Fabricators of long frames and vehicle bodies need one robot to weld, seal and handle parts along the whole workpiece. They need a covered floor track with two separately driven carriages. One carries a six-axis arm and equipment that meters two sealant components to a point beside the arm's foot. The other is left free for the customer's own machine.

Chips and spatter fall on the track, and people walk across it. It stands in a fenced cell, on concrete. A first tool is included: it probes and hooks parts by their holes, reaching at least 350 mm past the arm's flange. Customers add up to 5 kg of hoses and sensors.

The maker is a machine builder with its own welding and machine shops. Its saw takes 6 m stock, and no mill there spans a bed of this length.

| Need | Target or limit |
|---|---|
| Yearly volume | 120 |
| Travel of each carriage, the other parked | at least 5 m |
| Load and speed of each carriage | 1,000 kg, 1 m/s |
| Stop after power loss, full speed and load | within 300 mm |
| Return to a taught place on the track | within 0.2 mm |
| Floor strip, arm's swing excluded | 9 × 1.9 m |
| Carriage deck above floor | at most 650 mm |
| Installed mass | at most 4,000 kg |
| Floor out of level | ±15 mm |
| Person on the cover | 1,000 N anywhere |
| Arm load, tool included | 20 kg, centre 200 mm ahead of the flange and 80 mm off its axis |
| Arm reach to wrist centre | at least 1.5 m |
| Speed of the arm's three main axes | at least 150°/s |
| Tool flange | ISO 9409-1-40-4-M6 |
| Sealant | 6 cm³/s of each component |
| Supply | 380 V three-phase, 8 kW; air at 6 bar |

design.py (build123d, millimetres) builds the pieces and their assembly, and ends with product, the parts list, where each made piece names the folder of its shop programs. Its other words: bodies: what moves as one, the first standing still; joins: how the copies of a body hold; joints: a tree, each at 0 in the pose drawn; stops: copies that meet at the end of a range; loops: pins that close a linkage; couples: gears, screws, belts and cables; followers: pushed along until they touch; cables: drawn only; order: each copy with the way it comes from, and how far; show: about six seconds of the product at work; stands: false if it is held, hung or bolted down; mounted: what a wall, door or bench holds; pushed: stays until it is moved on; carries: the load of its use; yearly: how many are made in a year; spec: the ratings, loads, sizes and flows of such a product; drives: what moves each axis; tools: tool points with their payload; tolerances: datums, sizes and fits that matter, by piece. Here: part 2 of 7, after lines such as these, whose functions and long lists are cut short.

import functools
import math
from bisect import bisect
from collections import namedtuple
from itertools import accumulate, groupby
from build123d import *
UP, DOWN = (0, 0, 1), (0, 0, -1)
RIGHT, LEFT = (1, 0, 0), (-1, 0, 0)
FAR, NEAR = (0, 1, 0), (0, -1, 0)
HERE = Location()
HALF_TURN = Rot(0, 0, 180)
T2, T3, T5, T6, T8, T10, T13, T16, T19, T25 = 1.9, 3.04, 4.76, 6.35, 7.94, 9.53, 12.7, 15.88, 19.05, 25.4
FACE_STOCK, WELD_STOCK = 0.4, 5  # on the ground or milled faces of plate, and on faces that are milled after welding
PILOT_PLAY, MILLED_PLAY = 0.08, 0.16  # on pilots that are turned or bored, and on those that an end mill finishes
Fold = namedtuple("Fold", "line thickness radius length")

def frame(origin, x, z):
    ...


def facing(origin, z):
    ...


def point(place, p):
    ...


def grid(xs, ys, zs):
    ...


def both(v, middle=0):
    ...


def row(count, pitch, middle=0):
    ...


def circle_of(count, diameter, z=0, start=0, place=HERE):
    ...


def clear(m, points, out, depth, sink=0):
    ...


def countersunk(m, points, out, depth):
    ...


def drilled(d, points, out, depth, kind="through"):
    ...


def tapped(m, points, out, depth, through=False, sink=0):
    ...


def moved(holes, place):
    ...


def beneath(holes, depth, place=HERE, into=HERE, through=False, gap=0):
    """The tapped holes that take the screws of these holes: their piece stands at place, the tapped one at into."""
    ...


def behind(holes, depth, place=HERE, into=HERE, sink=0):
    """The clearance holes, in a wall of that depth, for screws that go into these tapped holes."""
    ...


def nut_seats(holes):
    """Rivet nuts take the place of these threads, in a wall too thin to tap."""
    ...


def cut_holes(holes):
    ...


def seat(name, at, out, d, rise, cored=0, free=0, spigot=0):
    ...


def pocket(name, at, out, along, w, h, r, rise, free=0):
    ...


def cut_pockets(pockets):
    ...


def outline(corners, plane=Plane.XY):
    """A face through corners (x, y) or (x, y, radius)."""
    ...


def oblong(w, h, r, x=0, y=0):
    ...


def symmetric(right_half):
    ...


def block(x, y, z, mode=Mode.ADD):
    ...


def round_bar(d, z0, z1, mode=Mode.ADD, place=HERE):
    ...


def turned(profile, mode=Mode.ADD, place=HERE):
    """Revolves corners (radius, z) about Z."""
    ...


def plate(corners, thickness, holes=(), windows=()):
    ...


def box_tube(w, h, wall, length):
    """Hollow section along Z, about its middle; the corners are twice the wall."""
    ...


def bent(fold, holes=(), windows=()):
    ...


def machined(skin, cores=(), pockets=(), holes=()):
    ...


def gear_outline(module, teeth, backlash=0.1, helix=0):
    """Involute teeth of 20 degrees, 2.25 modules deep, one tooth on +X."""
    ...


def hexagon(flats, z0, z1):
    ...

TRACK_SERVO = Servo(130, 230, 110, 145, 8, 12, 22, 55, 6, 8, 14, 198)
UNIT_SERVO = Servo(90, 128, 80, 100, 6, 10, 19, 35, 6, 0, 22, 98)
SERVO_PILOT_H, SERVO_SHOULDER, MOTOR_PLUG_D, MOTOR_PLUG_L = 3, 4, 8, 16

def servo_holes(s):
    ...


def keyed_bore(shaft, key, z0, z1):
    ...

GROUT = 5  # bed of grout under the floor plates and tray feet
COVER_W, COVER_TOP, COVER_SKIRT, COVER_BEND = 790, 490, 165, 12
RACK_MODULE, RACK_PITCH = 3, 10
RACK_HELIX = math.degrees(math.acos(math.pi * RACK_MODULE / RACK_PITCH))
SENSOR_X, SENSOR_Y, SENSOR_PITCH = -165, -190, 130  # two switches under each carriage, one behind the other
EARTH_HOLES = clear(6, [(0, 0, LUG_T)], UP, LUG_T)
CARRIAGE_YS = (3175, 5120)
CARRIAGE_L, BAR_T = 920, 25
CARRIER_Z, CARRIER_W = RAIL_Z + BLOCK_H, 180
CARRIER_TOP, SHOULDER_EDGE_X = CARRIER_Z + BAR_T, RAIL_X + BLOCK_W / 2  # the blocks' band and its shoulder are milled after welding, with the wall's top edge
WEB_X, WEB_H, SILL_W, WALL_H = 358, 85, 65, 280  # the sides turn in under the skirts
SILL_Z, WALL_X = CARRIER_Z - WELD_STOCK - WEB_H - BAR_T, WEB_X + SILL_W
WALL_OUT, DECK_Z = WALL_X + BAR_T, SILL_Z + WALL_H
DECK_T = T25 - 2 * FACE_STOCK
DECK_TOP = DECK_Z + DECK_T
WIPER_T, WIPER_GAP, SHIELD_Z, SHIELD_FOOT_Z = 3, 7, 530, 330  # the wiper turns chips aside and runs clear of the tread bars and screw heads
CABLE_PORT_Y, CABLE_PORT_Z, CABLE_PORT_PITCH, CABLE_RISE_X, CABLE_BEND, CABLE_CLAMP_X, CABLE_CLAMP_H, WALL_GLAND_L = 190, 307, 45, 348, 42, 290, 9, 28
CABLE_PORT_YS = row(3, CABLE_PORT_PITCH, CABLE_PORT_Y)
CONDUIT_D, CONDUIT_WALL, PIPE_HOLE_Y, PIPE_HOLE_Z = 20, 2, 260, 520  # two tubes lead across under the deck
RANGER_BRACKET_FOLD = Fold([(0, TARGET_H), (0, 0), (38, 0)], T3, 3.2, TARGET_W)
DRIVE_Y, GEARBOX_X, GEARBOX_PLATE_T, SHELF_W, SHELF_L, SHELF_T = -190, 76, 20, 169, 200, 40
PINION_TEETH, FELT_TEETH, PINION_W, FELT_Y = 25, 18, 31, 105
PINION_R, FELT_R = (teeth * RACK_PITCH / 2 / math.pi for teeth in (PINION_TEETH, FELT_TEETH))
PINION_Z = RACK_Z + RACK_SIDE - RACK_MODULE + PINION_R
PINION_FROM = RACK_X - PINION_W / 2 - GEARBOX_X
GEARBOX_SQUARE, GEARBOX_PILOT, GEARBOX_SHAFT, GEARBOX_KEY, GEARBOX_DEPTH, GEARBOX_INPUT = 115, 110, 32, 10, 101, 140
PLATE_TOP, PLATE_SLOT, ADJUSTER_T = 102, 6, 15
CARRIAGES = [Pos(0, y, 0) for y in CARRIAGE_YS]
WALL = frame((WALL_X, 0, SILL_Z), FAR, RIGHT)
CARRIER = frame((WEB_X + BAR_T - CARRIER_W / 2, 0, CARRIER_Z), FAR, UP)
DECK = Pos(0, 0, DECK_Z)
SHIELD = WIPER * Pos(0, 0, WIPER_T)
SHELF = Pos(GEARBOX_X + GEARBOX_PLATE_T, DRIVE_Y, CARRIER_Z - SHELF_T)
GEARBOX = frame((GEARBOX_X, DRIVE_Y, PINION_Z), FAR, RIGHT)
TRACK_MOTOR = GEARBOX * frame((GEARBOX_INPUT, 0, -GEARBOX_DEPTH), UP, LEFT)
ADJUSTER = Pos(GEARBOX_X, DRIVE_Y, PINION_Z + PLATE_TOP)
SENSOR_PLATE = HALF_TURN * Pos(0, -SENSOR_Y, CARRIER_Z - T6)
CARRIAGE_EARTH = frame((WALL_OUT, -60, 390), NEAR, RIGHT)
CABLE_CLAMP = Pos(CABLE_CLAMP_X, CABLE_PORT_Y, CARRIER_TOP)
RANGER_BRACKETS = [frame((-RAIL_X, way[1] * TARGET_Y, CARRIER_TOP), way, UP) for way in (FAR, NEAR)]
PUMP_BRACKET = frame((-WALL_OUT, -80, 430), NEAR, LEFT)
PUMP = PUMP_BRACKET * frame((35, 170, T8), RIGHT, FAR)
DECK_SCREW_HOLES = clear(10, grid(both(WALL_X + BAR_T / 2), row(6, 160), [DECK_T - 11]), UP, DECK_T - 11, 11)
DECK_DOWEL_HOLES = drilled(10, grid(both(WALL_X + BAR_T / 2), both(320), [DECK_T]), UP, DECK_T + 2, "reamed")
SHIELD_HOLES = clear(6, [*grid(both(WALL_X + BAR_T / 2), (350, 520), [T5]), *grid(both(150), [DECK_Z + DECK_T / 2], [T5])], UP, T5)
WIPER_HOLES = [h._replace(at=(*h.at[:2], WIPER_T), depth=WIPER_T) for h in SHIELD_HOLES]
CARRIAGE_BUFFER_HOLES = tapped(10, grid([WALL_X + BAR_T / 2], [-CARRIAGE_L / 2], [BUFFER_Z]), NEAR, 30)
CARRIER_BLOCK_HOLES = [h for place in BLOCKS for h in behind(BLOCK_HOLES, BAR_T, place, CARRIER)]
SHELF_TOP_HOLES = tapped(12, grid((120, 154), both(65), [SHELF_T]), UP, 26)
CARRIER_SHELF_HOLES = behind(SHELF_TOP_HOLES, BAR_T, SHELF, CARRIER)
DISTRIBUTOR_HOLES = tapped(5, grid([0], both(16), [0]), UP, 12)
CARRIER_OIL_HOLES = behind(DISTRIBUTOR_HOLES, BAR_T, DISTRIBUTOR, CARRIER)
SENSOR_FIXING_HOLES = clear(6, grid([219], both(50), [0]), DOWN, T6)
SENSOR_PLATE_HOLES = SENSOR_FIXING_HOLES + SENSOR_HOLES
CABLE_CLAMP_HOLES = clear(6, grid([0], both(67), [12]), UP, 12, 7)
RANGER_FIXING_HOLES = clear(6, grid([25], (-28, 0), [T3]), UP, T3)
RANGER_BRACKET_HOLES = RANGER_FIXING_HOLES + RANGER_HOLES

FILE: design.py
CARRIER_HOLES = (CARRIER_BLOCK_HOLES + CARRIER_SHELF_HOLES + CARRIER_OIL_HOLES + beneath(SENSOR_FIXING_HOLES, BAR_T, HALF_TURN * SENSOR_PLATE, CARRIER, True)
                 + beneath(CABLE_CLAMP_HOLES, 12, CABLE_CLAMP, CARRIER) + [h for place in RANGER_BRACKETS for h in beneath(RANGER_FIXING_HOLES, 12, HALF_TURN * place, CARRIER)])
CARRIER_POCKETS = [pocket("block band and shoulder", point(CARRIER.inverse(), (SHOULDER_EDGE_X - 75, 0, CARRIER_Z)), DOWN, RIGHT, CARRIAGE_L + 24, 150, 10, WELD_STOCK),
                   pocket("cable slot", point(CARRIER.inverse(), (CABLE_RISE_X - 12, CABLE_PORT_Y, CARRIER_TOP + 0.5)), DOWN, RIGHT, 108, 40, 12, BAR_T + WELD_STOCK + 0.5)]
WEB_POCKETS = [pocket("cable window", (CABLE_PORT_Y, 38, -0.5), UP, RIGHT, 110, 62, 12, BAR_T + 0.5)]
GEARBOX_HOLES = tapped(8, circle_of(4, 130, 0, 45), UP, 18)
GEARBOX_SCREW_HOLES = clear(8, circle_of(4, 130, 11, 45), UP, 11, GEARBOX_PLATE_T - 11)
PLATE_SLOT_HOLES = clear(12, grid((-60, -20, 20, 60), [CARRIER_Z - SHELF_T / 2 - PINION_Z], [0]), DOWN, GEARBOX_PLATE_T)
ADJUSTER_FIXING_HOLES = clear(8, grid([GEARBOX_PLATE_T / 2], both(40), [ADJUSTER_T]), UP, ADJUSTER_T)
ADJUSTER_SET_HOLES = tapped(10, [(40, 0, ADJUSTER_T)], UP, ADJUSTER_T, True)
ADJUSTER_HOLES = ADJUSTER_FIXING_HOLES + ADJUSTER_SET_HOLES
FELT_HOLES = tapped(10, [(FELT_Y, FELT_R - PINION_R, GEARBOX_PLATE_T)], UP, GEARBOX_PLATE_T, True)
GEARBOX_PLATE_HOLES = GEARBOX_SCREW_HOLES + FELT_HOLES + beneath(ADJUSTER_FIXING_HOLES, 16, ADJUSTER, GEARBOX)
GEARBOX_PLATE_POCKETS = [seat("gearbox pilot", (0, 0, -0.5), UP, GEARBOX_PILOT + MILLED_PLAY, GEARBOX_PLATE_T + 0.5),
                         *[pocket("backlash slot", (*h.at[:2], -0.5), UP, FAR, h.d + PLATE_SLOT, h.d, h.d / 2 - 0.05, GEARBOX_PLATE_T + 0.5) for h in PLATE_SLOT_HOLES]]
SHELF_HOLES = SHELF_TOP_HOLES + beneath(PLATE_SLOT_HOLES, 24, GEARBOX, SHELF)
GEARBOX_MOTOR_HOLES = beneath(servo_holes(TRACK_SERVO), 18, TRACK_MOTOR, GEARBOX)
GEARBOX_END_HOLES = tapped(12, [(0, 0, PINION_FROM + PINION_W - 1)], UP, 26)
PUMP_WALL_HOLES = clear(8, grid(both(40), (25, 80), [T8]), UP, T8)
SENSOR_BOX_HOLES = [h._replace(at=(*h.at[:2], 10), depth=10) for h in PUMP_WALL_HOLES]
PUMP_HOLES = tapped(6, grid(both(45), [0], (170, 220)), FAR, 14)
PUMP_SCREW_HOLES = behind(PUMP_HOLES, T8, PUMP, PUMP_BRACKET)
PUMP_BRACKET_HOLES = PUMP_WALL_HOLES + PUMP_SCREW_HOLES


def make_carriage_sill():
    return plate(oblong(CARRIAGE_L, SILL_W, 0), BAR_T)


def make_carriage_web():
    with BuildPart() as part:
        block(both(CARRIAGE_L / 2), (0, WEB_H), (0, BAR_T))
        cut_pockets(WEB_POCKETS)
    return part.part


def make_carrier_plate():
    with BuildPart() as part:
        block(both(CARRIAGE_L / 2), both(CARRIER_W / 2), (-WELD_STOCK, BAR_T))
        cut_pockets(CARRIER_POCKETS)
        cut_holes(CARRIER_HOLES)
    return part.part


def make_carriage_wall():
    return plate(oblong(CARRIAGE_L, WALL_H, 0, 0, WALL_H / 2), BAR_T, WALL_HOLES)


def make_deck():
    return plate(oblong(2 * WALL_OUT, CARRIAGE_L, 0), DECK_T, DECK_HOLES)


def portal(inner_x, inner_z, r):
    return symmetric([(WALL_OUT, DECK_TOP, 3), (WALL_OUT, SHIELD_FOOT_Z, 3), (inner_x, SHIELD_FOOT_Z, 3), (inner_x, inner_z, r)])


def make_wiper():
    return plate(portal(COVER_W / 2 + WIPER_GAP, COVER_TOP + WIPER_GAP, 20), WIPER_T, WIPER_HOLES)


def make_end_shield():
    return plate(portal(WALL_X - 6, SHIELD_Z, 10), T5, SHIELD_HOLES)


SHELF_OUTLINE = oblong(SHELF_W, SHELF_L, 2, SHELF_W / 2)


def make_drive_shelf():
    return plate(SHELF_OUTLINE, SHELF_T, SHELF_HOLES)


GEARBOX_PLATE_X, GEARBOX_PLATE_Y = (-80, 125), (PLATE_TOP - 170, PLATE_TOP)


def make_gearbox_plate():
    with BuildPart() as part:
        block(GEARBOX_PLATE_X, GEARBOX_PLATE_Y, (0, GEARBOX_PLATE_T))
        cut_pockets(GEARBOX_PLATE_POCKETS)
        cut_holes(GEARBOX_PLATE_HOLES)
    return part.part


def make_backlash_block():
    return plate(oblong(55, 110, 0, 27.5), ADJUSTER_T, ADJUSTER_HOLES)


def make_sensor_plate():
    return plate(oblong(85, SENSOR_PITCH + 50, 5, 191.5), T6, SENSOR_PLATE_HOLES)


def make_distance_sensor_bracket():
    return bent(RANGER_BRACKET_FOLD, RANGER_BRACKET_HOLES)


def make_cross_conduit():
    with BuildPart() as part:
        round_bar(CONDUIT_D, -WALL_OUT, WALL_OUT)
        round_bar(CONDUIT_D - 2 * CONDUIT_WALL, -WALL_OUT, WALL_OUT, Mode.SUBTRACT)
    return part.part


def make_wall_gland():
    """It splits to take a cable with its plug; the insert that grips each size of cable is drawn with one bore"""
    with BuildPart() as part:
        round_bar(32, -14, 0)
        hexagon(36, 0, 6)
        turned([(0, 6), (17, 6), (17, WALL_GLAND_L, 5), (0, WALL_GLAND_L)])
        round_bar(15, -14, WALL_GLAND_L, Mode.SUBTRACT)
    return part.part


def make_cable_clamp():
    with BuildPart() as part:
        extrude(outline(oblong(20, 150, 4)), amount=19)
        for y in row(3, CABLE_PORT_PITCH):
            round_bar(15, -10, 10, Mode.SUBTRACT, facing((0, y, CABLE_CLAMP_H), RIGHT))
        cut_holes(CABLE_CLAMP_HOLES)
    return part.part


PINION_WASHER_T = 8  # its countersunk screw passes the beam's wall at 11
PINION_WASHER_HOLES = countersunk(12, [(0, 0, PINION_WASHER_T)], UP, PINION_WASHER_T)


def make_pinion_washer():
    with BuildPart() as part:
        round_bar(40, 0, PINION_WASHER_T)
        cut_holes(PINION_WASHER_HOLES)
    return part.part


def make_pump_bracket():
    return plate([(-60, 0, 10), (60, 0, 10), (110, 300, 60), (110, 410, 10), (-140, 410, 10), (-140, 380, 20), (-60, 170, 60)], T8, PUMP_BRACKET_HOLES)


def make_gearbox():
    """Right-angle planetary gearbox, size 115: output flange on z = 0, motor flange toward +x."""
    with BuildPart() as part:
        extrude(outline(oblong(GEARBOX_SQUARE, GEARBOX_SQUARE, 8)), amount=-24)
        round_bar(GEARBOX_SQUARE - 3, -50, 0)
        round_bar(GEARBOX_PILOT, 0, 10)
        extrude(outline(oblong(GEARBOX_SQUARE, GEARBOX_SQUARE, 12), Plane.XY.offset(-44)), amount=-GEARBOX_SQUARE)
        motor = GEARBOX.inverse() * TRACK_MOTOR
        round_bar(100, 0, GEARBOX_INPUT - 50, place=motor)
        extrude(outline(oblong(TRACK_SERVO.square, TRACK_SERVO.square, 10), Plane(motor)), amount=24)
        round_bar(TRACK_SERVO.pilot, 0, 4, Mode.SUBTRACT, motor)
        round_bar(44.1, 0, GEARBOX_INPUT, Mode.SUBTRACT, motor)
        round_bar(45.1, -GEARBOX_DEPTH - 25.1, 10, Mode.SUBTRACT)
        cut_holes(GEARBOX_HOLES + GEARBOX_MOTOR_HOLES)
    return part.part


def make_gearbox_input():
    with BuildPart() as part:
        round_bar(44, SERVO_SHOULDER, GEARBOX_INPUT - 23)
        keyed_bore(TRACK_SERVO.shaft, TRACK_SERVO.key, 0, TRACK_SERVO.reach + 1)
    return part.part


def make_gearbox_output():
    with BuildPart() as part:
        round_bar(45, -GEARBOX_DEPTH - 25, PINION_FROM)
        round_bar(GEARBOX_SHAFT, 0, PINION_FROM + PINION_W - 1)
        block((0, GEARBOX_SHAFT / 2 + 3), both(GEARBOX_KEY / 2), (PINION_FROM + 2, PINION_FROM + PINION_W - 3))
        cut_holes(GEARBOX_END_HOLES)
    return part.part


def helical(teeth, width, backlash):
    """Teeth that suit the rack, centred on its width."""
    twist = math.degrees(width * math.tan(math.radians(RACK_HELIX)) * 2 * math.pi / (teeth * RACK_PITCH))
    section = Pos(0, 0, PINION_FROM + (PINION_W - width) / 2) * Rot(0, 0, -twist / 2) * gear_outline(RACK_MODULE, teeth, backlash, RACK_HELIX)
    return Solid.extrude_linear_with_rotation(section, (0, 0, section.center().Z), (0, 0, width), twist)


def meshed(teeth, y):
    """Turns a wheel at that place along the track into the rack's gaps."""
    return Rot(0, 0, -90 - 360 / teeth * (y % RACK_PITCH) / RACK_PITCH)


def make_track_pinion():
    with BuildPart() as part:
        add(helical(PINION_TEETH, PINION_W, 0.15))
        keyed_bore(GEARBOX_SHAFT, GEARBOX_KEY, 0, PINION_FROM + PINION_W)
    return part.part


def make_felt_pinion():
    with BuildPart() as part:
        add(helical(FELT_TEETH, PINION_W - 4, 0.15))
        round_bar(12.1, 0, PINION_FROM + PINION_W, Mode.SUBTRACT)
    return part.part


def make_felt_axle():
    start, end = PINION_FROM + 1.8 - GEARBOX_PLATE_T, PINION_FROM + PINION_W - 1.8 - GEARBOX_PLATE_T
    with BuildPart() as part:
        round_bar(10, -16, 0)
        round_bar(22, 0, start)
        round_bar(12, 0, end)
        hexagon(19, end, end + 5)
    return part.part


def make_oil_distributor():
    with BuildPart() as part:
        block(both(12), both(24), (-20, 0))
        cut_holes(DISTRIBUTOR_HOLES)
    return part.part


def make_sensor_box():  # gathers the switches and the lubricator into one cable
    with BuildPart() as part:
        extrude(outline(oblong(104, 80, 6, 0, 52)), amount=10)
        extrude(outline(oblong(60, 80, 6, 0, 52)), amount=36)
        cut_holes(SENSOR_BOX_HOLES)
    return part.part


def make_pump_tank():
    with BuildPart() as part:
        extrude(outline(oblong(160, 80, 14, 0, -42)), amount=155)
    return part.part


def make_pump_head():
    with BuildPart() as part:
        extrude(outline(oblong(176, 90, 6, 0, -45), Plane.XY.offset(155)), amount=25)
        extrude(outline(oblong(200, 56, 5, -20, -28), Plane.XY.offset(180)), amount=120)
        round_bar(22, 180, 196, place=Pos(55, -74))  # filler cap
        cut_holes(PUMP_HOLES)
    return part.part


# ---------------------------------------------------------------- drag chains and trays

CHAIN_X, CHAIN_W, CHAIN_H, CHAIN_PITCH, CHAIN_CHEEK, CHAIN_PIN = 800, 280, 100, 105, 8, 36
CHAIN_R, CHAIN_KNUCKLE_R, CHAIN_STOP_T = 200, 40, 2.5
# The stops of two links butt on the outside of the bend when the chain is straight, so it can't bend backward at all, and on the inside at its least radius.
CHAIN_FOLD = 2 * math.degrees(math.asin(CHAIN_PITCH / 2 / CHAIN_R))
CHAIN_BEND, CHAIN_CAMBER = [10, 16, 18, 21, 23, 23, 23, 23, 13], [2, 2, 2, 2, 1, 1]  # fold of each link in the loop, and in the upper run behind it
CHAIN_LOOP = list(accumulate(CHAIN_BEND + CHAIN_CAMBER))
CHAIN_LOWER_LINKS, CHAIN_UPPER_LINKS, CHAIN_RESTING_LINKS = 20, (6, 3), (5, 2)
CHAIN_RISE, CHAIN_LOOP_RUN = (CHAIN_PITCH * sum(part(math.radians(angle)) for angle in CHAIN_LOOP) for part in (math.sin, math.cos))
CHAIN_END_Y, CHAIN_END_T, CHAIN_END_L = 515, 6, 185
TRAY_LS, TRAY_W, TRAY_H, TRAY_Z, TRAY_TAIL = (1600, 1720), 326, 115, 55, 335  # near and far tray; the far one takes its chain over the whole stroke
TRAY_SLOTS = [oblong(82, length - 290, 3) for length in TRAY_LS]
TRAY_FOOT_W, TRAY_FOOT_SPAN, TRAY_SCREW_Y = 120, 456, 30
CHAIN_Z = TRAY_Z + T3 + CHAIN_H / 2
CHAIN_SHELF_Z = CHAIN_Z + CHAIN_RISE - CHAIN_H / 2
BRACKET_W, BRACKET_Y, BRACKET_Z, BRACKET_REACH = 170, 373, 430, 1000
HOOD_W, HOOD_H, HOOD_L = 330, 120, 140
TRAY_FOLDS = [Fold(symmetric([(-TRAY_W / 2, TRAY_H), (-TRAY_W / 2, 0)]), T3, 4, length) for length in TRAY_LS]
TRAY_FOOT_FOLD = Fold(symmetric([(-TRAY_FOOT_SPAN / 2, 0), (T6 - TRAY_W / 2, 0), (T6 - TRAY_W / 2, TRAY_Z - GROUT - T6)]), T6, 8, TRAY_FOOT_W)
CHAIN_BRACKET_FOLD = Fold([(BRACKET_REACH - WALL_OUT, 0), (0, 0), (0, BRACKET_Z - CHAIN_SHELF_Z)], T10, 12, BRACKET_W)
HOOD_FOLD = Fold(symmetric([(-HOOD_W / 2 - 32, 0), (T3 - HOOD_W / 2, 0), (T3 - HOOD_W / 2, HOOD_H - T3)]), T3, 4, HOOD_L)

# A chain's frame lies at the pivot of its fixed end; the first loop faces the near end and the second the far end.
CHAIN_WAYS = (1, -1)
CHAINS = [Pos(CHAIN_X, y + way * ((CHAIN_LOWER_LINKS - upper) * CHAIN_PITCH + CHAIN_LOOP_RUN - CHAIN_END_Y), CHAIN_Z) * turn
          for y, way, upper, turn in zip(CARRIAGE_YS, CHAIN_WAYS, CHAIN_UPPER_LINKS, (HERE, HALF_TURN))]
TRAY_ENDS = [chain * Pos(0, TRAY_TAIL, TRAY_Z - CHAIN_Z) for chain in CHAINS]
TRAYS = [[end * Pos(0, -y, 0) for y in (length / 2, 3 * length / 2)] for end, length in zip(TRAY_ENDS, TRAY_LS)]
TRAY_FEET = [end * Pos(0, -y, GROUT - TRAY_Z) for end, length in zip(TRAY_ENDS, TRAY_LS) for y in (TRAY_FOOT_W / 2, length, 2 * length - TRAY_FOOT_W / 2)]
SOCKET_BLOCK = Pos(0, -132, T3)
CHAIN_BRACKETS = [Pos(WALL_OUT, -way * BRACKET_Y, CHAIN_SHELF_Z) for way in CHAIN_WAYS]
HOOD = Pos(CHAIN_X - WALL_OUT, 0, 0)


def chain_folds(chain, steps=0):
    """Fold of each link against the one before it, with its carriage so many double pitches from where it is drawn."""
    lifted = CHAIN_WAYS[chain] * steps
    turned_by = [0] * (CHAIN_LOWER_LINKS - lifted) + CHAIN_LOOP + [180] * (CHAIN_UPPER_LINKS[chain] + lifted)
    return [b - a for a, b in zip([0, *turned_by], turned_by)]


def chain_links(chain):
    """Places of the links from the fixed end on, and last that of the moving end."""
    place, places = CHAINS[chain] * Rot(180, 0, 0), []
    for fold in chain_folds(chain):
        places.append(place := place * Rot(-fold, 0, 0))
        place = place * Pos(0, CHAIN_PITCH, 0)
    return [*places, place]


LINKS = [chain_links(k) for k in range(2)]
FIXED_ENDS = [chain * Rot(180, 0, 0) * Pos(0, -CHAIN_PITCH, 0) for chain in CHAINS]
FIXED_END_HOLES = clear(6, grid(both(80), (-50, -5), [CHAIN_H / 2 - CHAIN_END_T]), DOWN, CHAIN_END_T)
MOVING_END_HOLES = clear(8, grid(both(80), both(28, CHAIN_END_Y - BRACKET_Y), [CHAIN_END_T - CHAIN_H / 2]), UP, CHAIN_END_T)
SOCKET_BLOCK_HOLES = clear(6, grid(both(140), [0], [8]), UP, 8)
TRAY_SCREW_HOLES = [clear(6, grid(both(105), both(length / 2 - TRAY_SCREW_Y), [T3]), UP, T3) for length in TRAY_LS]
TRAY_NUT_HOLES = clear(6, [(*h.at[:2], 0) for holes, place in ((FIXED_END_HOLES, TRAY_ENDS[0].inverse() * FIXED_ENDS[0]), (SOCKET_BLOCK_HOLES, SOCKET_BLOCK)) for h in moved(holes, place)], DOWN, T3)
TRAY_HOLES = [screw_holes + [h for turn in (HERE, HALF_TURN) for h in moved(TRAY_NUT_HOLES, turn * Pos(0, length / 2))]
              + [h for x in (-1, 1) for h in drilled(5.5, grid([x * TRAY_W / 2], both(length / 2 - 15), (40, 90)), (x, 0, 0), T3)] for length, screw_holes in zip(TRAY_LS, TRAY_SCREW_HOLES)]
TRAY_ANCHOR_HOLES = clear(12, grid(both(200), [0], [T6]), UP, T6)
TRAY_FOOT_HOLES = TRAY_ANCHOR_HOLES + tapped(6, grid(both(105), both(TRAY_SCREW_Y), [TRAY_Z - GROUT]), UP, T6, True)
BRACKET_WALL_HOLES = clear(12, grid([T10], both(45), (BRACKET_Z + 25 - CHAIN_SHELF_Z, BRACKET_Z + 75 - CHAIN_SHELF_Z)), RIGHT, T10)
HOOD_HOLES = clear(6, grid(both(HOOD_W / 2 + 20), both(45), [T3]), UP, T3)
CHAIN_BRACKET_HOLES = (BRACKET_WALL_HOLES + beneath(HOOD_HOLES, T10, HOOD, through=True)
                       + beneath(MOVING_END_HOLES, T10, LINKS[0][-1], CARRIAGES[0] * CHAIN_BRACKETS[0], True))


def link_cheeks(pin, eye):
    """Side plates: the inner ones carry the pins at y = 0, the outer ones the eyes one pitch on. The thinner rim of each forms the stops."""
    half, notch = CHAIN_H / 2, CHAIN_H / 2 * math.tan(math.radians(CHAIN_FOLD / 2))
    for x, centre, other, wanted in ((CHAIN_W / 2 - CHAIN_CHEEK - 0.6, 0, CHAIN_PITCH, pin), (CHAIN_W / 2, CHAIN_PITCH, 0, eye)):
        for thick, inside, outside in ((CHAIN_CHEEK, CHAIN_KNUCKLE_R, CHAIN_KNUCKLE_R), (CHAIN_STOP_T, notch, 0)):
            with BuildSketch(Plane.YZ.offset(x - thick), Plane.YZ.offset(-x)) as cheek:
                Polygon((inside, -half), (CHAIN_PITCH - inside, -half), (CHAIN_PITCH, 0), (CHAIN_PITCH - outside, half), (outside, half), (0, 0), align=None)
                if wanted:
                    with Locations((centre, 0)):
                        Circle(CHAIN_KNUCKLE_R)
                with Locations((other, 0)):
                    Circle(CHAIN_KNUCKLE_R + 0.5, mode=Mode.SUBTRACT)
                if wanted and centre:
                    with Locations((centre, 0)):
                        Circle(CHAIN_PIN / 2 + 0.15, mode=Mode.SUBTRACT)
            extrude(cheek.sketch, amount=thick, dir=RIGHT)
    if pin:
        for side in (RIGHT, LEFT):
            round_bar(CHAIN_PIN, CHAIN_W / 2 - CHAIN_CHEEK - 1, CHAIN_W / 2, place=facing((0, 0, 0), side))


def crossbar(side):
    inner = CHAIN_W / 2 - 2 * CHAIN_CHEEK - 2
    block(both(inner), both(16, CHAIN_PITCH / 2), (side * (CHAIN_H / 2 - 14), side * (CHAIN_H / 2 - 5)))
    block(both(CHAIN_W / 2 - 1), both(12, CHAIN_PITCH / 2), (side * (CHAIN_H / 2 - 14), side * (CHAIN_H / 2 - 5)))


def comb(y, side):
    """The cables are tied to its teeth."""
    block(both(CHAIN_W / 2 - 12), both(4, y), (side * 20, side * CHAIN_H / 2))
    with Locations(*grid(row(13, 20), [y], [side * 15])):
        Box(12, 8, 12)


def make_chain_link():
    with BuildPart() as part:
        link_cheeks(True, True)
        crossbar(1)
        crossbar(-1)
    return part.part


def make_chain_fixed_end():
    with BuildPart() as part:
        link_cheeks(False, True)
        crossbar(1)
        block(both(CHAIN_W / 2), (-65, 62), (CHAIN_H / 2 - CHAIN_END_T, CHAIN_H / 2))
        comb(-28, 1)
        cut_holes(FIXED_END_HOLES)
    return part.part


def make_chain_moving_end():
    with BuildPart() as part:
        link_cheeks(True, False)
        crossbar(1)
        block(both(CHAIN_W / 2), (43, CHAIN_END_L), (-CHAIN_H / 2, CHAIN_END_T - CHAIN_H / 2))
        comb(CHAIN_END_Y - BRACKET_Y, -1)
        cut_holes(MOVING_END_HOLES)
    return part.part


def make_socket_block():  # the leads from the cabinet plug in here
    with BuildPart() as part:
        block(both(150), both(9), (0, 8))
        block(both(128), (-12, 20), (8, 70))
        block(both(90), (-12, 20), (0, 8))
        for x in both(105):
            block(both(10, x), both(12), (0, 8), Mode.SUBTRACT)
        cut_holes(SOCKET_BLOCK_HOLES)
    return part.part


def make_tray():
    return bent(TRAY_FOLDS[0], TRAY_HOLES[0], TRAY_SLOTS[:1])


def make_far_tray():
    return bent(TRAY_FOLDS[1], TRAY_HOLES[1], TRAY_SLOTS[1:])


def make_tray_foot():
    return bent(TRAY_FOOT_FOLD, TRAY_FOOT_HOLES)


def make_chain_bracket():
    return bent(CHAIN_BRACKET_FOLD, CHAIN_BRACKET_HOLES)


def make_chain_hood():
    return bent(HOOD_FOLD, HOOD_HOLES)


# ---------------------------------------------------------------- riser and equipment frame

RISER_SHELL_H, RISER_T = 148, T19 - FACE_STOCK  # sole and top are ground after welding
RISER_FOLD = Fold([(350, 0), (350, 110), (230, 270), (-10, 270), (-280, 110), (-280, 0)], T10, 15, RISER_SHELL_H)
ARM_Z = DECK_TOP + 2 * RISER_T + RISER_SHELL_H
ARM_FOOT_CIRCLE, ARM_DOWEL_CIRCLE, DOWEL_D = 500, 430, 12  # three M16 screws; two dowels locate the arm and two the riser
TUBE, TUBE_WALL, FRAME_Y, FRAME_POST_L, FRAME_POST_XS, FRAME_END_X = 50, 3, 380, 277, (-300, -60, 370), 965
FRAME_LEFT, FRAME_RIGHT = FRAME_POST_XS[0] - TUBE / 2, FRAME_POST_XS[-1] + TUBE / 2
FRAME_Z = DECK_TOP + T13
FRAME_TOP = FRAME_Z + 2 * TUBE + FRAME_POST_L
FRAME_TOP_L, FRAME_SILL_L = FRAME_END_X - FRAME_LEFT, FRAME_RIGHT + 10 - FRAME_LEFT
BRACE_RUN = 178
PAD_XS, PAD_RIB_XS = (-235, 285), row(3, 60)
POST_SIDE, POST_SLOT, POST_X, POST_L, SHORT_POST_X, SHORT_POST_L = 40, 8, 452, 385, 225, 155
UNIT_XS, UNIT_AXIS_H, UNIT_PLATE_W = (625, 872), 65, 130
# Each unit meters one part of a sealant. Air pushes it from a cartridge into a gear pump, which the servo turns through a gearbox and a coupling:
# 3 cm3 a turn at up to 150 rpm give 7.5 cm3 a second. An air valve opens and shuts the outlet. Pump, cartridge and valve
UNIT_RATIO, UNIT_MOTOR_Y, UNIT_SHAFT, UNIT_KEY, UNIT_SHAFT_L, UNIT_PILOT, UNIT_CIRCLE = 20, -452, 22, 6, 45, 80, 120
BULKHEAD_YS, BULKHEAD_T, BULKHEAD_H, BULKHEAD_SCREW_X, UNIT_ROOF_YS = (-340, -248, 40, 330), 16, 120, 55, (-365, 404)
GEAR_PUMP_W, GEAR_PUMP_L, OUTLET_Z, RETAINER_L, RETAINER_CAP_L, COUPLING_D, COUPLING_L = 100, 130, 105, 470, 40, 55, 68
VALVE_PLATE_L, VALVE_PLATE_H, VALVE_YS = 232, 70, row(5, 18, 16)
VALVE_PLATE_FOLD = Fold([(-55, 0), (0, 0), (0, VALVE_PLATE_H)], T5, 6, VALVE_PLATE_L)
VALVE_PLATE_SLANT = [(VALVE_PLATE_L / 2 - 32, 14), (VALVE_PLATE_L / 2, VALVE_PLATE_H - 10)]

RISER_BASE = Pos(0, 0, DECK_TOP)
RISER_SHELLS = [frame((0, 0, DECK_TOP + RISER_T + RISER_SHELL_H / 2), RIGHT, way) for way in (NEAR, FAR)]
RISER_TOP = Pos(0, 0, ARM_Z - RISER_T)
FRAME_YS = both(FRAME_Y)
FRAME_SILLS = [frame((FRAME_LEFT + FRAME_SILL_L / 2, y, FRAME_Z + TUBE / 2), FAR, RIGHT) for y in FRAME_YS]
FRAME_POSTS = [Pos(x, y, FRAME_Z + TUBE + FRAME_POST_L / 2) for y in FRAME_YS for x in FRAME_POST_XS]
FRAME_TOPS = [frame((FRAME_LEFT + FRAME_TOP_L / 2, y, FRAME_TOP - TUBE / 2), FAR, RIGHT) for y in FRAME_YS]
BRACES = [frame((FRAME_RIGHT + BRACE_RUN / 2, y, FRAME_TOP - TUBE - BRACE_RUN / 2), (1, 0, -1), (1, 0, 1)) for y in FRAME_YS]
PADS = [Pos(x, y, DECK_TOP) * turn for y, turn in zip(FRAME_YS, (HERE, HALF_TURN)) for x in PAD_XS]
PAD_RIBS = [frame((x + T8 / 2, -TUBE / 2, T13), NEAR, LEFT) for x in PAD_RIB_XS]
POSTS = [Pos(POST_X, y - (TUBE - POST_SIDE) / 2, FRAME_TOP) for y in FRAME_YS]
SHORT_POST = Pos(SHORT_POST_X, FRAME_Y - (TUBE - POST_SIDE) / 2, FRAME_TOP)
GUSSETS = [post * frame((0, -POST_SIDE / 2, 0), RIGHT, NEAR) for post in POSTS]
SHORT_GUSSET = SHORT_POST * frame((0, -POST_SIDE / 2, 0), RIGHT, NEAR)
UNIT_PLATES = [Pos(x, 0, FRAME_TOP) for x in UNIT_XS]
UNITS = [place * Pos(0, 0, T13) for place in UNIT_PLATES]
UNIT_ROOF = Pos(0, 0, BULKHEAD_H)
UNIT_TOP = FRAME_TOP + T13 + BULKHEAD_H + T10
UNIT_AXIS = frame((0, 0, UNIT_AXIS_H), LEFT, FAR)
BULKHEADS = [UNIT_AXIS * Pos(0, 0, y - BULKHEAD_T / 2) for y in BULKHEAD_YS]
UNIT_MOTOR, UNIT_GEARBOX = UNIT_AXIS * Pos(0, 0, UNIT_MOTOR_Y), BULKHEADS[0]
COUPLING = UNIT_AXIS * Pos(0, 0, sum(BULKHEAD_YS[:2]) / 2)
GEAR_PUMP = BULKHEADS[1] * Pos(0, 0, BULKHEAD_T)
RETAINER = GEAR_PUMP * Pos(0, 0, GEAR_PUMP_L)
OUTLETS = [GEAR_PUMP * frame((way[0] * GEAR_PUMP_W / 2, 0, OUTLET_Z), UP, way) for way in (LEFT, RIGHT)]
CONDUIT_CLAMP = Pos(30, 368, BULKHEAD_H + T10)
BOX_PLATE = Pos(UNIT_XS[0] + 12, -150, UNIT_TOP)
VALVE_PLATE = frame((UNIT_XS[1] + (UNIT_PLATE_W - VALVE_PLATE_L) / 2, 235, UNIT_TOP), FAR, UP)

RISER_SCREW_HOLES = clear(20, [(x, s * y, RISER_T) for x, y in ((-290, 205), (-170, 290), (350, 290)) for s in (-1, 1)], UP, RISER_T)
RISER_DOWEL_HOLES = drilled(DOWEL_D, [(-240, 270, RISER_T), (350, -245, RISER_T)], UP, RISER_T + 2, "reamed")
RISER_BASE_HOLES = RISER_SCREW_HOLES + RISER_DOWEL_HOLES
ARM_SCREW_HOLES = tapped(16, circle_of(3, ARM_FOOT_CIRCLE, RISER_T, 180), UP, RISER_T, True)
ARM_DOWEL_HOLES = drilled(DOWEL_D, circle_of(3, ARM_DOWEL_CIRCLE, RISER_T, 180)[1:], UP, RISER_T + 2, "reamed")
RISER_TOP_HOLES = ARM_SCREW_HOLES + ARM_DOWEL_HOLES
PAD_HOLES = clear(12, grid(both(30), [-53], [T13]), UP, T13)
GUSSET_POST_HOLES = clear(6, grid([0], (28, 76, 124), [T8]), UP, T8)
GUSSET_TUBE_HOLES = clear(6, grid((-76, -38, 0), [-TUBE / 2], [T8]), UP, T8)
GUSSET_HOLES = GUSSET_POST_HOLES + GUSSET_TUBE_HOLES
SHORT_GUSSET_HOLES = clear(6, [(0, 28, T8), (0, -TUBE / 2, T8)], UP, T8)
UNIT_FRAME_HOLES = clear(6, grid(both(48), FRAME_YS, [T13 - 6.5]), UP, T13 - 6.5, 6.5)
BULKHEAD_FOOT_HOLES = tapped(6, grid(both(BULKHEAD_SCREW_X), [-UNIT_AXIS_H], [BULKHEAD_T / 2]), NEAR, 15)
UNIT_SCREW_HOLES = [h for place in BULKHEADS for h in behind(BULKHEAD_FOOT_HOLES, T13, Pos(0, 0, T13) * place)]
UNIT_PLATE_HOLES = UNIT_FRAME_HOLES + UNIT_SCREW_HOLES
ROOF_SCREW_HOLES = [h for y in BULKHEAD_YS for h in countersunk(6, grid(both(BULKHEAD_SCREW_X), [y], [T10]), UP, T10)]
UNIT_GEARBOX_HOLES, GEAR_PUMP_FLANGE_HOLES = (tapped(8, circle_of(4, UNIT_CIRCLE, 0, 45), way, 16, True) for way in (UP, DOWN))
UNIT_GEARBOX_SCREW_HOLES, GEAR_PUMP_SCREW_HOLES = (behind(holes, BULKHEAD_T) for holes in (UNIT_GEARBOX_HOLES, GEAR_PUMP_FLANGE_HOLES))
BULKHEAD_EDGE_HOLES = BULKHEAD_FOOT_HOLES + beneath(ROOF_SCREW_HOLES[:2], 13, UNIT_ROOF, BULKHEADS[0])
BULKHEAD_POCKETS = [seat("pilot", (0, 0, -0.5), UP, UNIT_PILOT + MILLED_PLAY, BULKHEAD_T + 0.5)]
BULKHEAD_OUTLINE = oblong(UNIT_PLATE_W, BULKHEAD_H, 1, 0, BULKHEAD_H / 2 - UNIT_AXIS_H)
UNIT_MOTOR_HOLES = beneath(servo_holes(UNIT_SERVO), 14, UNIT_MOTOR, UNIT_GEARBOX)
GEAR_PUMP_HOLES = (GEAR_PUMP_FLANGE_HOLES + tapped(25, [(0, 0, GEAR_PUMP_L)], UP, 17)
                   + [h for place in OUTLETS for h in moved(tapped(18, [(0, 0, 0)], UP, 14), GEAR_PUMP.inverse() * place)])
COUPLING_HOLES = tapped(6, grid([0], [COUPLING_D / 2], both(23)), FAR, 17, True)
BOX_FIXING_HOLES = clear(6, grid(both(40, -12), (-195, 260), [8]), UP, 8)
CONDUIT_CLAMP_HOLES = clear(6, grid([0], both(25), [10]), UP, 10)
VALVE_PLATE_SCREW_HOLES = clear(6, grid([-38], both(40, (UNIT_PLATE_W - VALVE_PLATE_L) / 2), [T5]), UP, T5)
VALVE_FIXING_HOLES = tapped(6, [(0, 76, 44), (0, 30, 36), (0, -70, 36)], LEFT, 14)
VALVE_SCREW_HOLES = behind(VALVE_FIXING_HOLES, T5)
AIR_INLET = (25, 70, 10)  # the valve terminal's port, in its underside
VALVE_PORTS = grid([16], VALVE_YS, [122])
VALVE_PLATE_HOLES = VALVE_PLATE_SCREW_HOLES + VALVE_SCREW_HOLES
UNIT_ROOF_HOLES = ROOF_SCREW_HOLES + [h for holes, place, unit in ((BOX_FIXING_HOLES, BOX_PLATE, UNITS[0]), (VALVE_PLATE_SCREW_HOLES, VALVE_PLATE, UNITS[1]), (CONDUIT_CLAMP_HOLES, CONDUIT_CLAMP, HERE))
                                      for h in beneath(holes, T10, place, unit * UNIT_ROOF, True)]
FRAME_NUT_HOLES = nut_seats(beneath(GUSSET_TUBE_HOLES, TUBE_WALL, GUSSETS[0], FRAME_TOPS[0]) + beneath(SHORT_GUSSET_HOLES[1:], TUBE_WALL, SHORT_GUSSET, FRAME_TOPS[1])
                            + [h for place in UNIT_PLATES for h in beneath(UNIT_FRAME_HOLES[::2], TUBE_WALL, place, FRAME_TOPS[0])])
FRAME_TOP_HOLES = FRAME_NUT_HOLES + moved(drilled(6.6, grid((-60, 140, 345), [-FRAME_Y - TUBE / 2], [FRAME_TOP - TUBE / 2]), NEAR, TUBE_WALL), FRAME_TOPS[0].inverse())
FRAME_POST_HOLES = drilled(6.6, [(0, -TUBE / 2, -65)], NEAR, TUBE_WALL)
FRAME_SILL_HOLES = drilled(6.6, grid([-TUBE / 2], [0], (-100, 75)), LEFT, TUBE_WALL)

SHIELD_TAPS = [h for end in (HERE, HALF_TURN) for h in beneath(SHIELD_HOLES, 14, end * SHIELD, gap=WIPER_T)]

DECK_HOLES = (DECK_SCREW_HOLES + DECK_DOWEL_HOLES + beneath(RISER_SCREW_HOLES, DECK_T, RISER_BASE, DECK, True) + [h for pad in PADS for h in beneath(PAD_HOLES, DECK_T, pad, DECK, True)]
              + drilled(DOWEL_D, [(*h.at[:2], DECK_T) for h in RISER_DOWEL_HOLES], UP, DECK_T + 2, "reamed") + moved([h for h in SHIELD_TAPS if h.at[2] > DECK_Z], DECK.inverse()))
WALL_GLAND_HOLES = tapped(32, grid([WALL_OUT], CABLE_PORT_YS, [CABLE_PORT_Z]), RIGHT, BAR_T, True)
WALL_PORTS = WALL_GLAND_HOLES + drilled(CONDUIT_D + 0.5, grid([WALL_OUT], both(PIPE_HOLE_Y), [PIPE_HOLE_Z]), RIGHT, BAR_T)
WALL_DOWEL_HOLES = [h._replace(at=(*h.at[:2], DECK_Z), depth=22) for h in DECK_DOWEL_HOLES if h.at[0] > 0]
WALL_HOLES = (beneath([h for h in DECK_SCREW_HOLES if h.at[0] > 0], 24, DECK, WALL)
              + [h for place in CHAIN_BRACKETS for h in beneath(BRACKET_WALL_HOLES, BAR_T, place, WALL, True)]
              + beneath(PUMP_WALL_HOLES, BAR_T, HALF_TURN * PUMP_BRACKET, WALL, True) + beneath(EARTH_HOLES, 12, CARRIAGE_EARTH, WALL)
              + moved([h for h in SHIELD_TAPS if h.at[0] > 0 and h.at[2] < DECK_Z] + CARRIAGE_BUFFER_HOLES + WALL_PORTS + WALL_DOWEL_HOLES, WALL.inverse()))


def make_riser_base():
    return plate(oblong(720, 660, 30, 30), RISER_T, RISER_BASE_HOLES, [oblong(380, 300, 80, 50)])


def make_riser_shell():
    return bent(RISER_FOLD)


def make_riser_top():
    half = [(-330, 135, 60), (-20, 305, 60), (250, 305, 60), (385, 125, 60)]
    return plate([*half, *[(x, -y, r) for x, y, r in half[::-1]]], RISER_T, RISER_TOP_HOLES, [oblong(260, 260, 100)])


def drilled_tube(length, holes):
    return machined(box_tube(TUBE, TUBE, TUBE_WALL, length), holes=holes)


def make_frame_sill():
    return drilled_tube(FRAME_SILL_L, FRAME_SILL_HOLES)


def make_frame_post():
    return drilled_tube(FRAME_POST_L, FRAME_POST_HOLES)


def make_frame_top():
    return drilled_tube(FRAME_TOP_L, FRAME_TOP_HOLES)


def make_frame_brace():
    half = BRACE_RUN / math.sqrt(2)
    with BuildPart() as part:
        add(box_tube(TUBE, TUBE, TUBE_WALL, 2 * (half + TUBE)))
        split(bisect_by=Plane((0, 0, half), z_dir=(-1, 0, 1)), keep=Keep.BOTTOM)
        split(bisect_by=Plane((0, 0, -half), z_dir=(-1, 0, -1)), keep=Keep.BOTTOM)
    return part.part


def make_tube_plug():  # the ribs that grip the tube are drawn as one face
    grip = TUBE - 2 * TUBE_WALL + 0.06
    with BuildPart() as part:
        extrude(outline(oblong(TUBE, TUBE, 2 * TUBE_WALL)), amount=4)
        extrude(outline(oblong(grip, grip, TUBE_WALL)), amount=-14)
        extrude(outline(oblong(TUBE - 10, TUBE - 10, TUBE_WALL)), amount=-14, mode=Mode.SUBTRACT)
    return part.part


def make_frame_pad():
    return plate([(-75, -75, 12), (75, -75, 12), (75, TUBE / 2), (-75, TUBE / 2)], T13, PAD_HOLES)


def make_pad_rib():
    return plate([(0, 0), (44, 0), (44, 6), (6, 42), (0, 42)], T8)


def post_section():
    """40 x 40 profile with a slot 8 in each face."""
    half, lip, room, floor = POST_SIDE / 2, 4, 8, 8
    side = [(-half + 3, -half), (-POST_SLOT / 2, -half), (-POST_SLOT / 2, lip - half), (-room, lip - half), (-room, lip + 4 - half), (-4, -floor)]
    side = [*side, *[(-x, y) for x, y in side[::-1]]]
    return [(x * c - y * s, x * s + y * c) for c, s in ((1, 0), (0, 1), (-1, 0), (0, -1)) for x, y in side]


def make_post():
    return plate(post_section(), POST_L)


def make_short_post():
    return plate(post_section(), SHORT_POST_L)


SLOT_NUT_HOLES = tapped(6, [(0, 0, 3)], UP, 8, True)


def make_slot_nut():
    with BuildPart() as part:
        add(Solid.extrude(outline(symmetric([(3.9, 3), (3.9, 0), (6.5, 0), (6.5, -4), (5.5, -5)]), Plane.XZ.offset(10)), (0, 20, 0)))
        cut_holes(SLOT_NUT_HOLES)
    return part.part


def make_post_gusset():
    return plate([(-92, -45, 4), (20, -45, 4), (20, 160, 4), (-15, 160, 4), (-92, 92, 4)], T8, GUSSET_HOLES)


def make_post_strap():
    return plate(oblong(POST_SIDE, 90, 4), T8, SHORT_GUSSET_HOLES)


def make_unit_plate():
    return plate(oblong(UNIT_PLATE_W, 2 * FRAME_Y + TUBE, 0), T13, UNIT_PLATE_HOLES)


def make_bulkhead():
    return machined(plate(BULKHEAD_OUTLINE, BULKHEAD_T), pockets=BULKHEAD_POCKETS, holes=UNIT_GEARBOX_SCREW_HOLES + BULKHEAD_EDGE_HOLES)


def make_unit_roof():
    return plate(oblong(UNIT_PLATE_W, UNIT_ROOF_YS[1] - UNIT_ROOF_YS[0], 4, 0, sum(UNIT_ROOF_YS) / 2), T10, UNIT_ROOF_HOLES)


def make_valve_plate():
    with BuildPart() as part:
        add(bent(VALVE_PLATE_FOLD, VALVE_PLATE_HOLES))
        extrude(outline([*VALVE_PLATE_SLANT, *[(y, 0) for y, _ in VALVE_PLATE_SLANT[::-1]]], Plane.YZ), amount=VALVE_PLATE_H, both=True, mode=Mode.SUBTRACT)
    return part.part


def along_y(corners, y0, y1, mode=Mode.ADD):
    add(Solid.extrude(outline(corners, Plane.XZ.offset(-y0)), (0, y1 - y0, 0)), mode=mode)


def square_bar(side, r, z0, z1):
    extrude(outline(oblong(side, side, r), Plane.XY.offset(z0)), amount=z1 - z0)


UNIT_GEARBOX_L = BULKHEAD_YS[0] - BULKHEAD_T / 2 - UNIT_MOTOR_Y


def make_unit_gearbox():
    """Two-stage planetary gearbox: output flange on z = 0, motor flange toward -z."""
    back = -UNIT_GEARBOX_L
    with BuildPart() as part:
        square_bar(110, 10, -16, 0)
        round_bar(100, back + 20, 0)
        round_bar(UNIT_PILOT, 0, 4)
        square_bar(106, 8, back + 20, back + 38)
        square_bar(96, 8, back, back + 20)
        round_bar(UNIT_SERVO.pilot, back, back + 4, Mode.SUBTRACT)
        round_bar(36.1, back, 4, Mode.SUBTRACT)
        cut_holes(UNIT_GEARBOX_HOLES + UNIT_MOTOR_HOLES)
    return part.part


def make_unit_gearbox_input():
    with BuildPart() as part:
        round_bar(36, SERVO_SHOULDER, UNIT_GEARBOX_L / 2 - 0.5)
        keyed_bore(UNIT_SERVO.shaft, UNIT_SERVO.key, 0, UNIT_SERVO.reach + 1)
    return part.part


def make_unit_shaft(way):
    """The keyed shaft of the gearbox, which looks toward +z, or of the pump, which looks back at it."""
    with BuildPart() as part:
        round_bar(36, -way * UNIT_GEARBOX_L / 2, way * 5)
        round_bar(UNIT_SHAFT, 0, way * UNIT_SHAFT_L)
        block((0, UNIT_SHAFT / 2 + 0.4 * UNIT_KEY), both(UNIT_KEY / 2), (way * 18, way * (UNIT_SHAFT_L - 2)))
    return part.part


def make_coupling():
    r, end = COUPLING_D / 2, COUPLING_L / 2
    bellows = [corner for z in row(4, 6) for corner in ((r - 7, z - 1.5), (r - 2, z - 1.5), (r - 2, z + 1.5), (r - 7, z + 1.5))]
    with BuildPart() as part:
        turned([(0, -end), (r, -end, 1), (r, -13), (r - 7, -13), *bellows, (r - 7, 13), (r, 13), (r, end, 1), (0, end)])
        keyed_bore(UNIT_SHAFT, UNIT_KEY, -end, end)
        cut_holes(COUPLING_HOLES)
    return part.part


def make_gear_pump():
    """Flange, seal housing, three plates round the gears, and the port block: inlet at the back, an outlet to each side."""
    with BuildPart() as part:
        square_bar(106, 10, 0, 16)
        round_bar(UNIT_PILOT, -4, GEAR_PUMP_L)
        for z in row(3, 15, 57):
            square_bar(GEAR_PUMP_W - 4, 14, *both(7, z))
        square_bar(GEAR_PUMP_W, 5, 80, GEAR_PUMP_L)
        round_bar(36.1, -4, UNIT_GEARBOX_L / 2 + 0.1, Mode.SUBTRACT)
        cut_holes(GEAR_PUMP_HOLES)
    return part.part


def make_cartridge_retainer():
    """Its nose screws into the pump; the cap at the far end takes the air, and comes off for a new cartridge."""
    r, end = UNIT_PILOT / 2 - 0.5, RETAINER_L + RETAINER_CAP_L
    with BuildPart() as part:
        turned([(0, -14), (12.5, -14), (12.5, 0), (20, 0), (20, 8), (r, 26, 8), (r, RETAINER_L), (r + 8, RETAINER_L), (r + 8, end, 5), (7, end), (7, end + 16), (0, end + 16)])
        turned([(0, -14), (8, -14), (8, 14), (r - 2.5, 30), (r - 2.5, end - 12), (0, end - 12)], Mode.SUBTRACT)
    return part.part


def make_outlet_valve():
    """Needle valve under its air cylinder; the hose and the air tube leave toward +x."""
    with BuildPart() as part:
        round_bar(18, -12, 0)
        hexagon(24, 0, 8)
        square_bar(32, 3, 8, 40)
        round_bar(36, 40, 64)
        for d, z, length in ((14, 28, 40), (10, 54, 32)):
            round_bar(d, 0, length, place=facing((0, 0, z), RIGHT))
    return part.part


def make_pressure_sensor():
    with BuildPart() as part:
        turned([(0, -12), (9, -12), (9, 0), (11, 0), (11, 42, 2), (6, 42), (6, 54), (0, 54)])
        hexagon(24, 0, 10)
    return part.part


BOX_W, BOX_L, BOX_H = 165, 450, 150
BOX_PLUGS = [(-20 + 18 * k, -170 + 40 * k, BOX_H) for k in range(5)]


def make_junction_box():
    with BuildPart() as part:
        block(both(60, -12), (-207, 275), (0, 8))
        block(both(25, -12), (-195, 200), (8, 22))
        extrude(outline(oblong(BOX_W, BOX_L - 60, 5, 0, 30), Plane.XY.offset(22)), amount=BOX_H - 40)
        extrude(outline(oblong(BOX_W + 4, BOX_L - 56, 7, 0, 30), Plane.XY.offset(BOX_H - 18)), amount=18)
        cut_holes(BOX_FIXING_HOLES)
    return part.part


def make_box_sockets():
    """Two hooded sockets and three small ones on one carrier in the box's front."""
    front = 60 - BOX_L / 2
    with BuildPart() as part:
        for x in (-18, 45):
            along_y(oblong(54, 72, 8, x, 72), front - 16, front)
            along_y(oblong(40, 58, 6, x, 72), front - 16, front - 8, Mode.SUBTRACT)
        for z in row(3, 30, 74):
            round_bar(15, 0, 6, place=facing((-66, front, z), NEAR))
            block((-66, -18), (front - 0.5, front), both(0.5, z))
        block((-18, 45), (front - 0.5, front), both(0.5, 72))
    return part.part


def make_box_plug():
    with BuildPart() as part:
        turned([(0, 0), (7.5, 0), (7.5, 20), (6, 20), (6, 24), (8, 24), (8, 52), (5, 62), (0, 62)])
    return part.part


def make_valve_terminal():
    """Manifold and five valves, each with its coil and a push-in fitting."""
    with BuildPart() as part:
        block((0, 80), (-110, 84), (AIR_INLET[2], 62))
        for x, y, z in VALVE_PORTS:
            block((2, 78), both(8.5, y), (62, 104))
            extrude(outline(oblong(34, 16, 3, 58, y), Plane.XY.offset(104)), amount=26)
            round_bar(12, 104, z, place=Pos(x, y))
        cut_holes(VALVE_FIXING_HOLES)
    return part.part


def make_valve_node():
    with BuildPart() as part:
        extrude(outline(oblong(72, 76, 3, 42, -70), Plane.XY.offset(62)), amount=66)
        for width, y in ((48, -55), (10, -88), (10, -105)):
            extrude(outline(oblong(80, width, 2, 40, y), Plane.XY.offset(62)), amount=70)
    return part.part


# ---------------------------------------------------------------- arm: axes and reducers

SHOULDER_X, SHOULDER_Z, LOWER_ARM_L, ELBOW_OFFSET, FOREARM_L, FLANGE_L = -150, 445, 700, 115, 795, 85
LOWER_ARM_LEAN, FOREARM_RISE, TOOL_LEAN = 30, 4.5, 26
LOWER_ARM_Y = 95
STOCK = 3  # on the machined faces of castings
AXIS_1_RANGE, AXIS_2_RANGE, AXIS_3_RANGE, OVERRUN = (-180, 180), (-95, 155), (-180, 75), 2  # the stops lie so many degrees beyond the controller's ranges
ARM_BUFFER_D, ARM_BUFFER_L = 32, 18

ARM = CARRIAGES[0] * Pos(0, 0, ARM_Z)
LOWER = ARM * frame((SHOULDER_X, LOWER_ARM_Y, SHOULDER_Z), UP, FAR) * Rot(0, 0, LOWER_ARM_LEAN)
ELBOW = LOWER * Pos(LOWER_ARM_L, 0, -LOWER_ARM_Y) * Rot(0, 0, FOREARM_RISE - LOWER_ARM_LEAN - 90)
ALONG_X = frame((0, 0, 0), FAR, RIGHT)
BARREL = Pos(0, ELBOW_OFFSET, 0) * ALONG_X
FOREARM = ELBOW * BARREL
WRIST = ELBOW * Pos(FOREARM_L, ELBOW_OFFSET, 0)
TILT = WRIST * Rot(0, 0, TOOL_LEAN - FOREARM_RISE - 90)
TOOL = TILT * ALONG_X

# A reducer with its own output bearing and seal: its flange stands on z = 0, its pilot reaches down, its output looks up.
# case, out: count, thread and circle of the screws. hub: diameter, start and end of the input. All reducers
Reducer = namedtuple("Reducer", "ratio flange thick body pilot depth rise proud output case out hub bore")
REDUCER_1 = Reducer(36.75, 254, 25, 210, 210, 23, 50, 6, 176, (8, 12, 232), (9, 12, 142), (84, -27, 46), 58)
REDUCER_2 = Reducer(145, 221, 20, 182, 182, 30, 50, 6, 160, (12, 10, 204), (12, 12, 118), (42, -91, 20), 0)
REDUCER_3 = Reducer(125, 170, 16, 138, 138, 25, 40, 6, 110, (12, 8, 155), (9, 10, 84), (54, -71, 14), 33)
REDUCER_4 = Reducer(50, 147, 11, 115, 115, 32.5, 25, 4, 97, (12, 5, 132), (8, 6, 50), (44, -39.5, 10), 36)
REDUCER_5 = Reducer(80, 110, 8, 86, 86, 4, 30, 6, 54, (8, 4, 100), (8, 6, 38), (16, -5, 8), 0)
REDUCER_6 = Reducer(50, 90, 8, 72, 50, 3, 25.5, 3, 68, (6, 4, 82), (8, 4, 60), (24, -4, 18), 0)
# The inputs of axes 2, 3 and 6 are fixed against the shoulders of their motors' shafts, by a draw screw or a set screw, before they go into the reducers
INPUT_END_GAP, DRAW_SCREW_SINK, SET_SCREW_INSET = 0.5, 9, 10
O_RING_BORE, O_RING_CORD, O_RING_GROOVE_W, O_RING_GROOVE_H = 35, 2, 2.7, 1.1  # on the end of the hollow shaft of axis 3, it keeps the grease out of the cable way


def case_holes(r):
    count, m, circle = r.case
    if r is REDUCER_5:  # this one is screwed in from its input side
        return clear(m, circle_of(count, circle, 0, 180 / count), DOWN, r.thick)
    return clear(m, circle_of(count, circle, r.thick, 0 if r is REDUCER_6 else 180 / count), UP, r.thick)


def output_holes(r):
    count, m, circle = r.out
    return tapped(m, circle_of(count, circle, r.rise), UP, 1.8 * m)
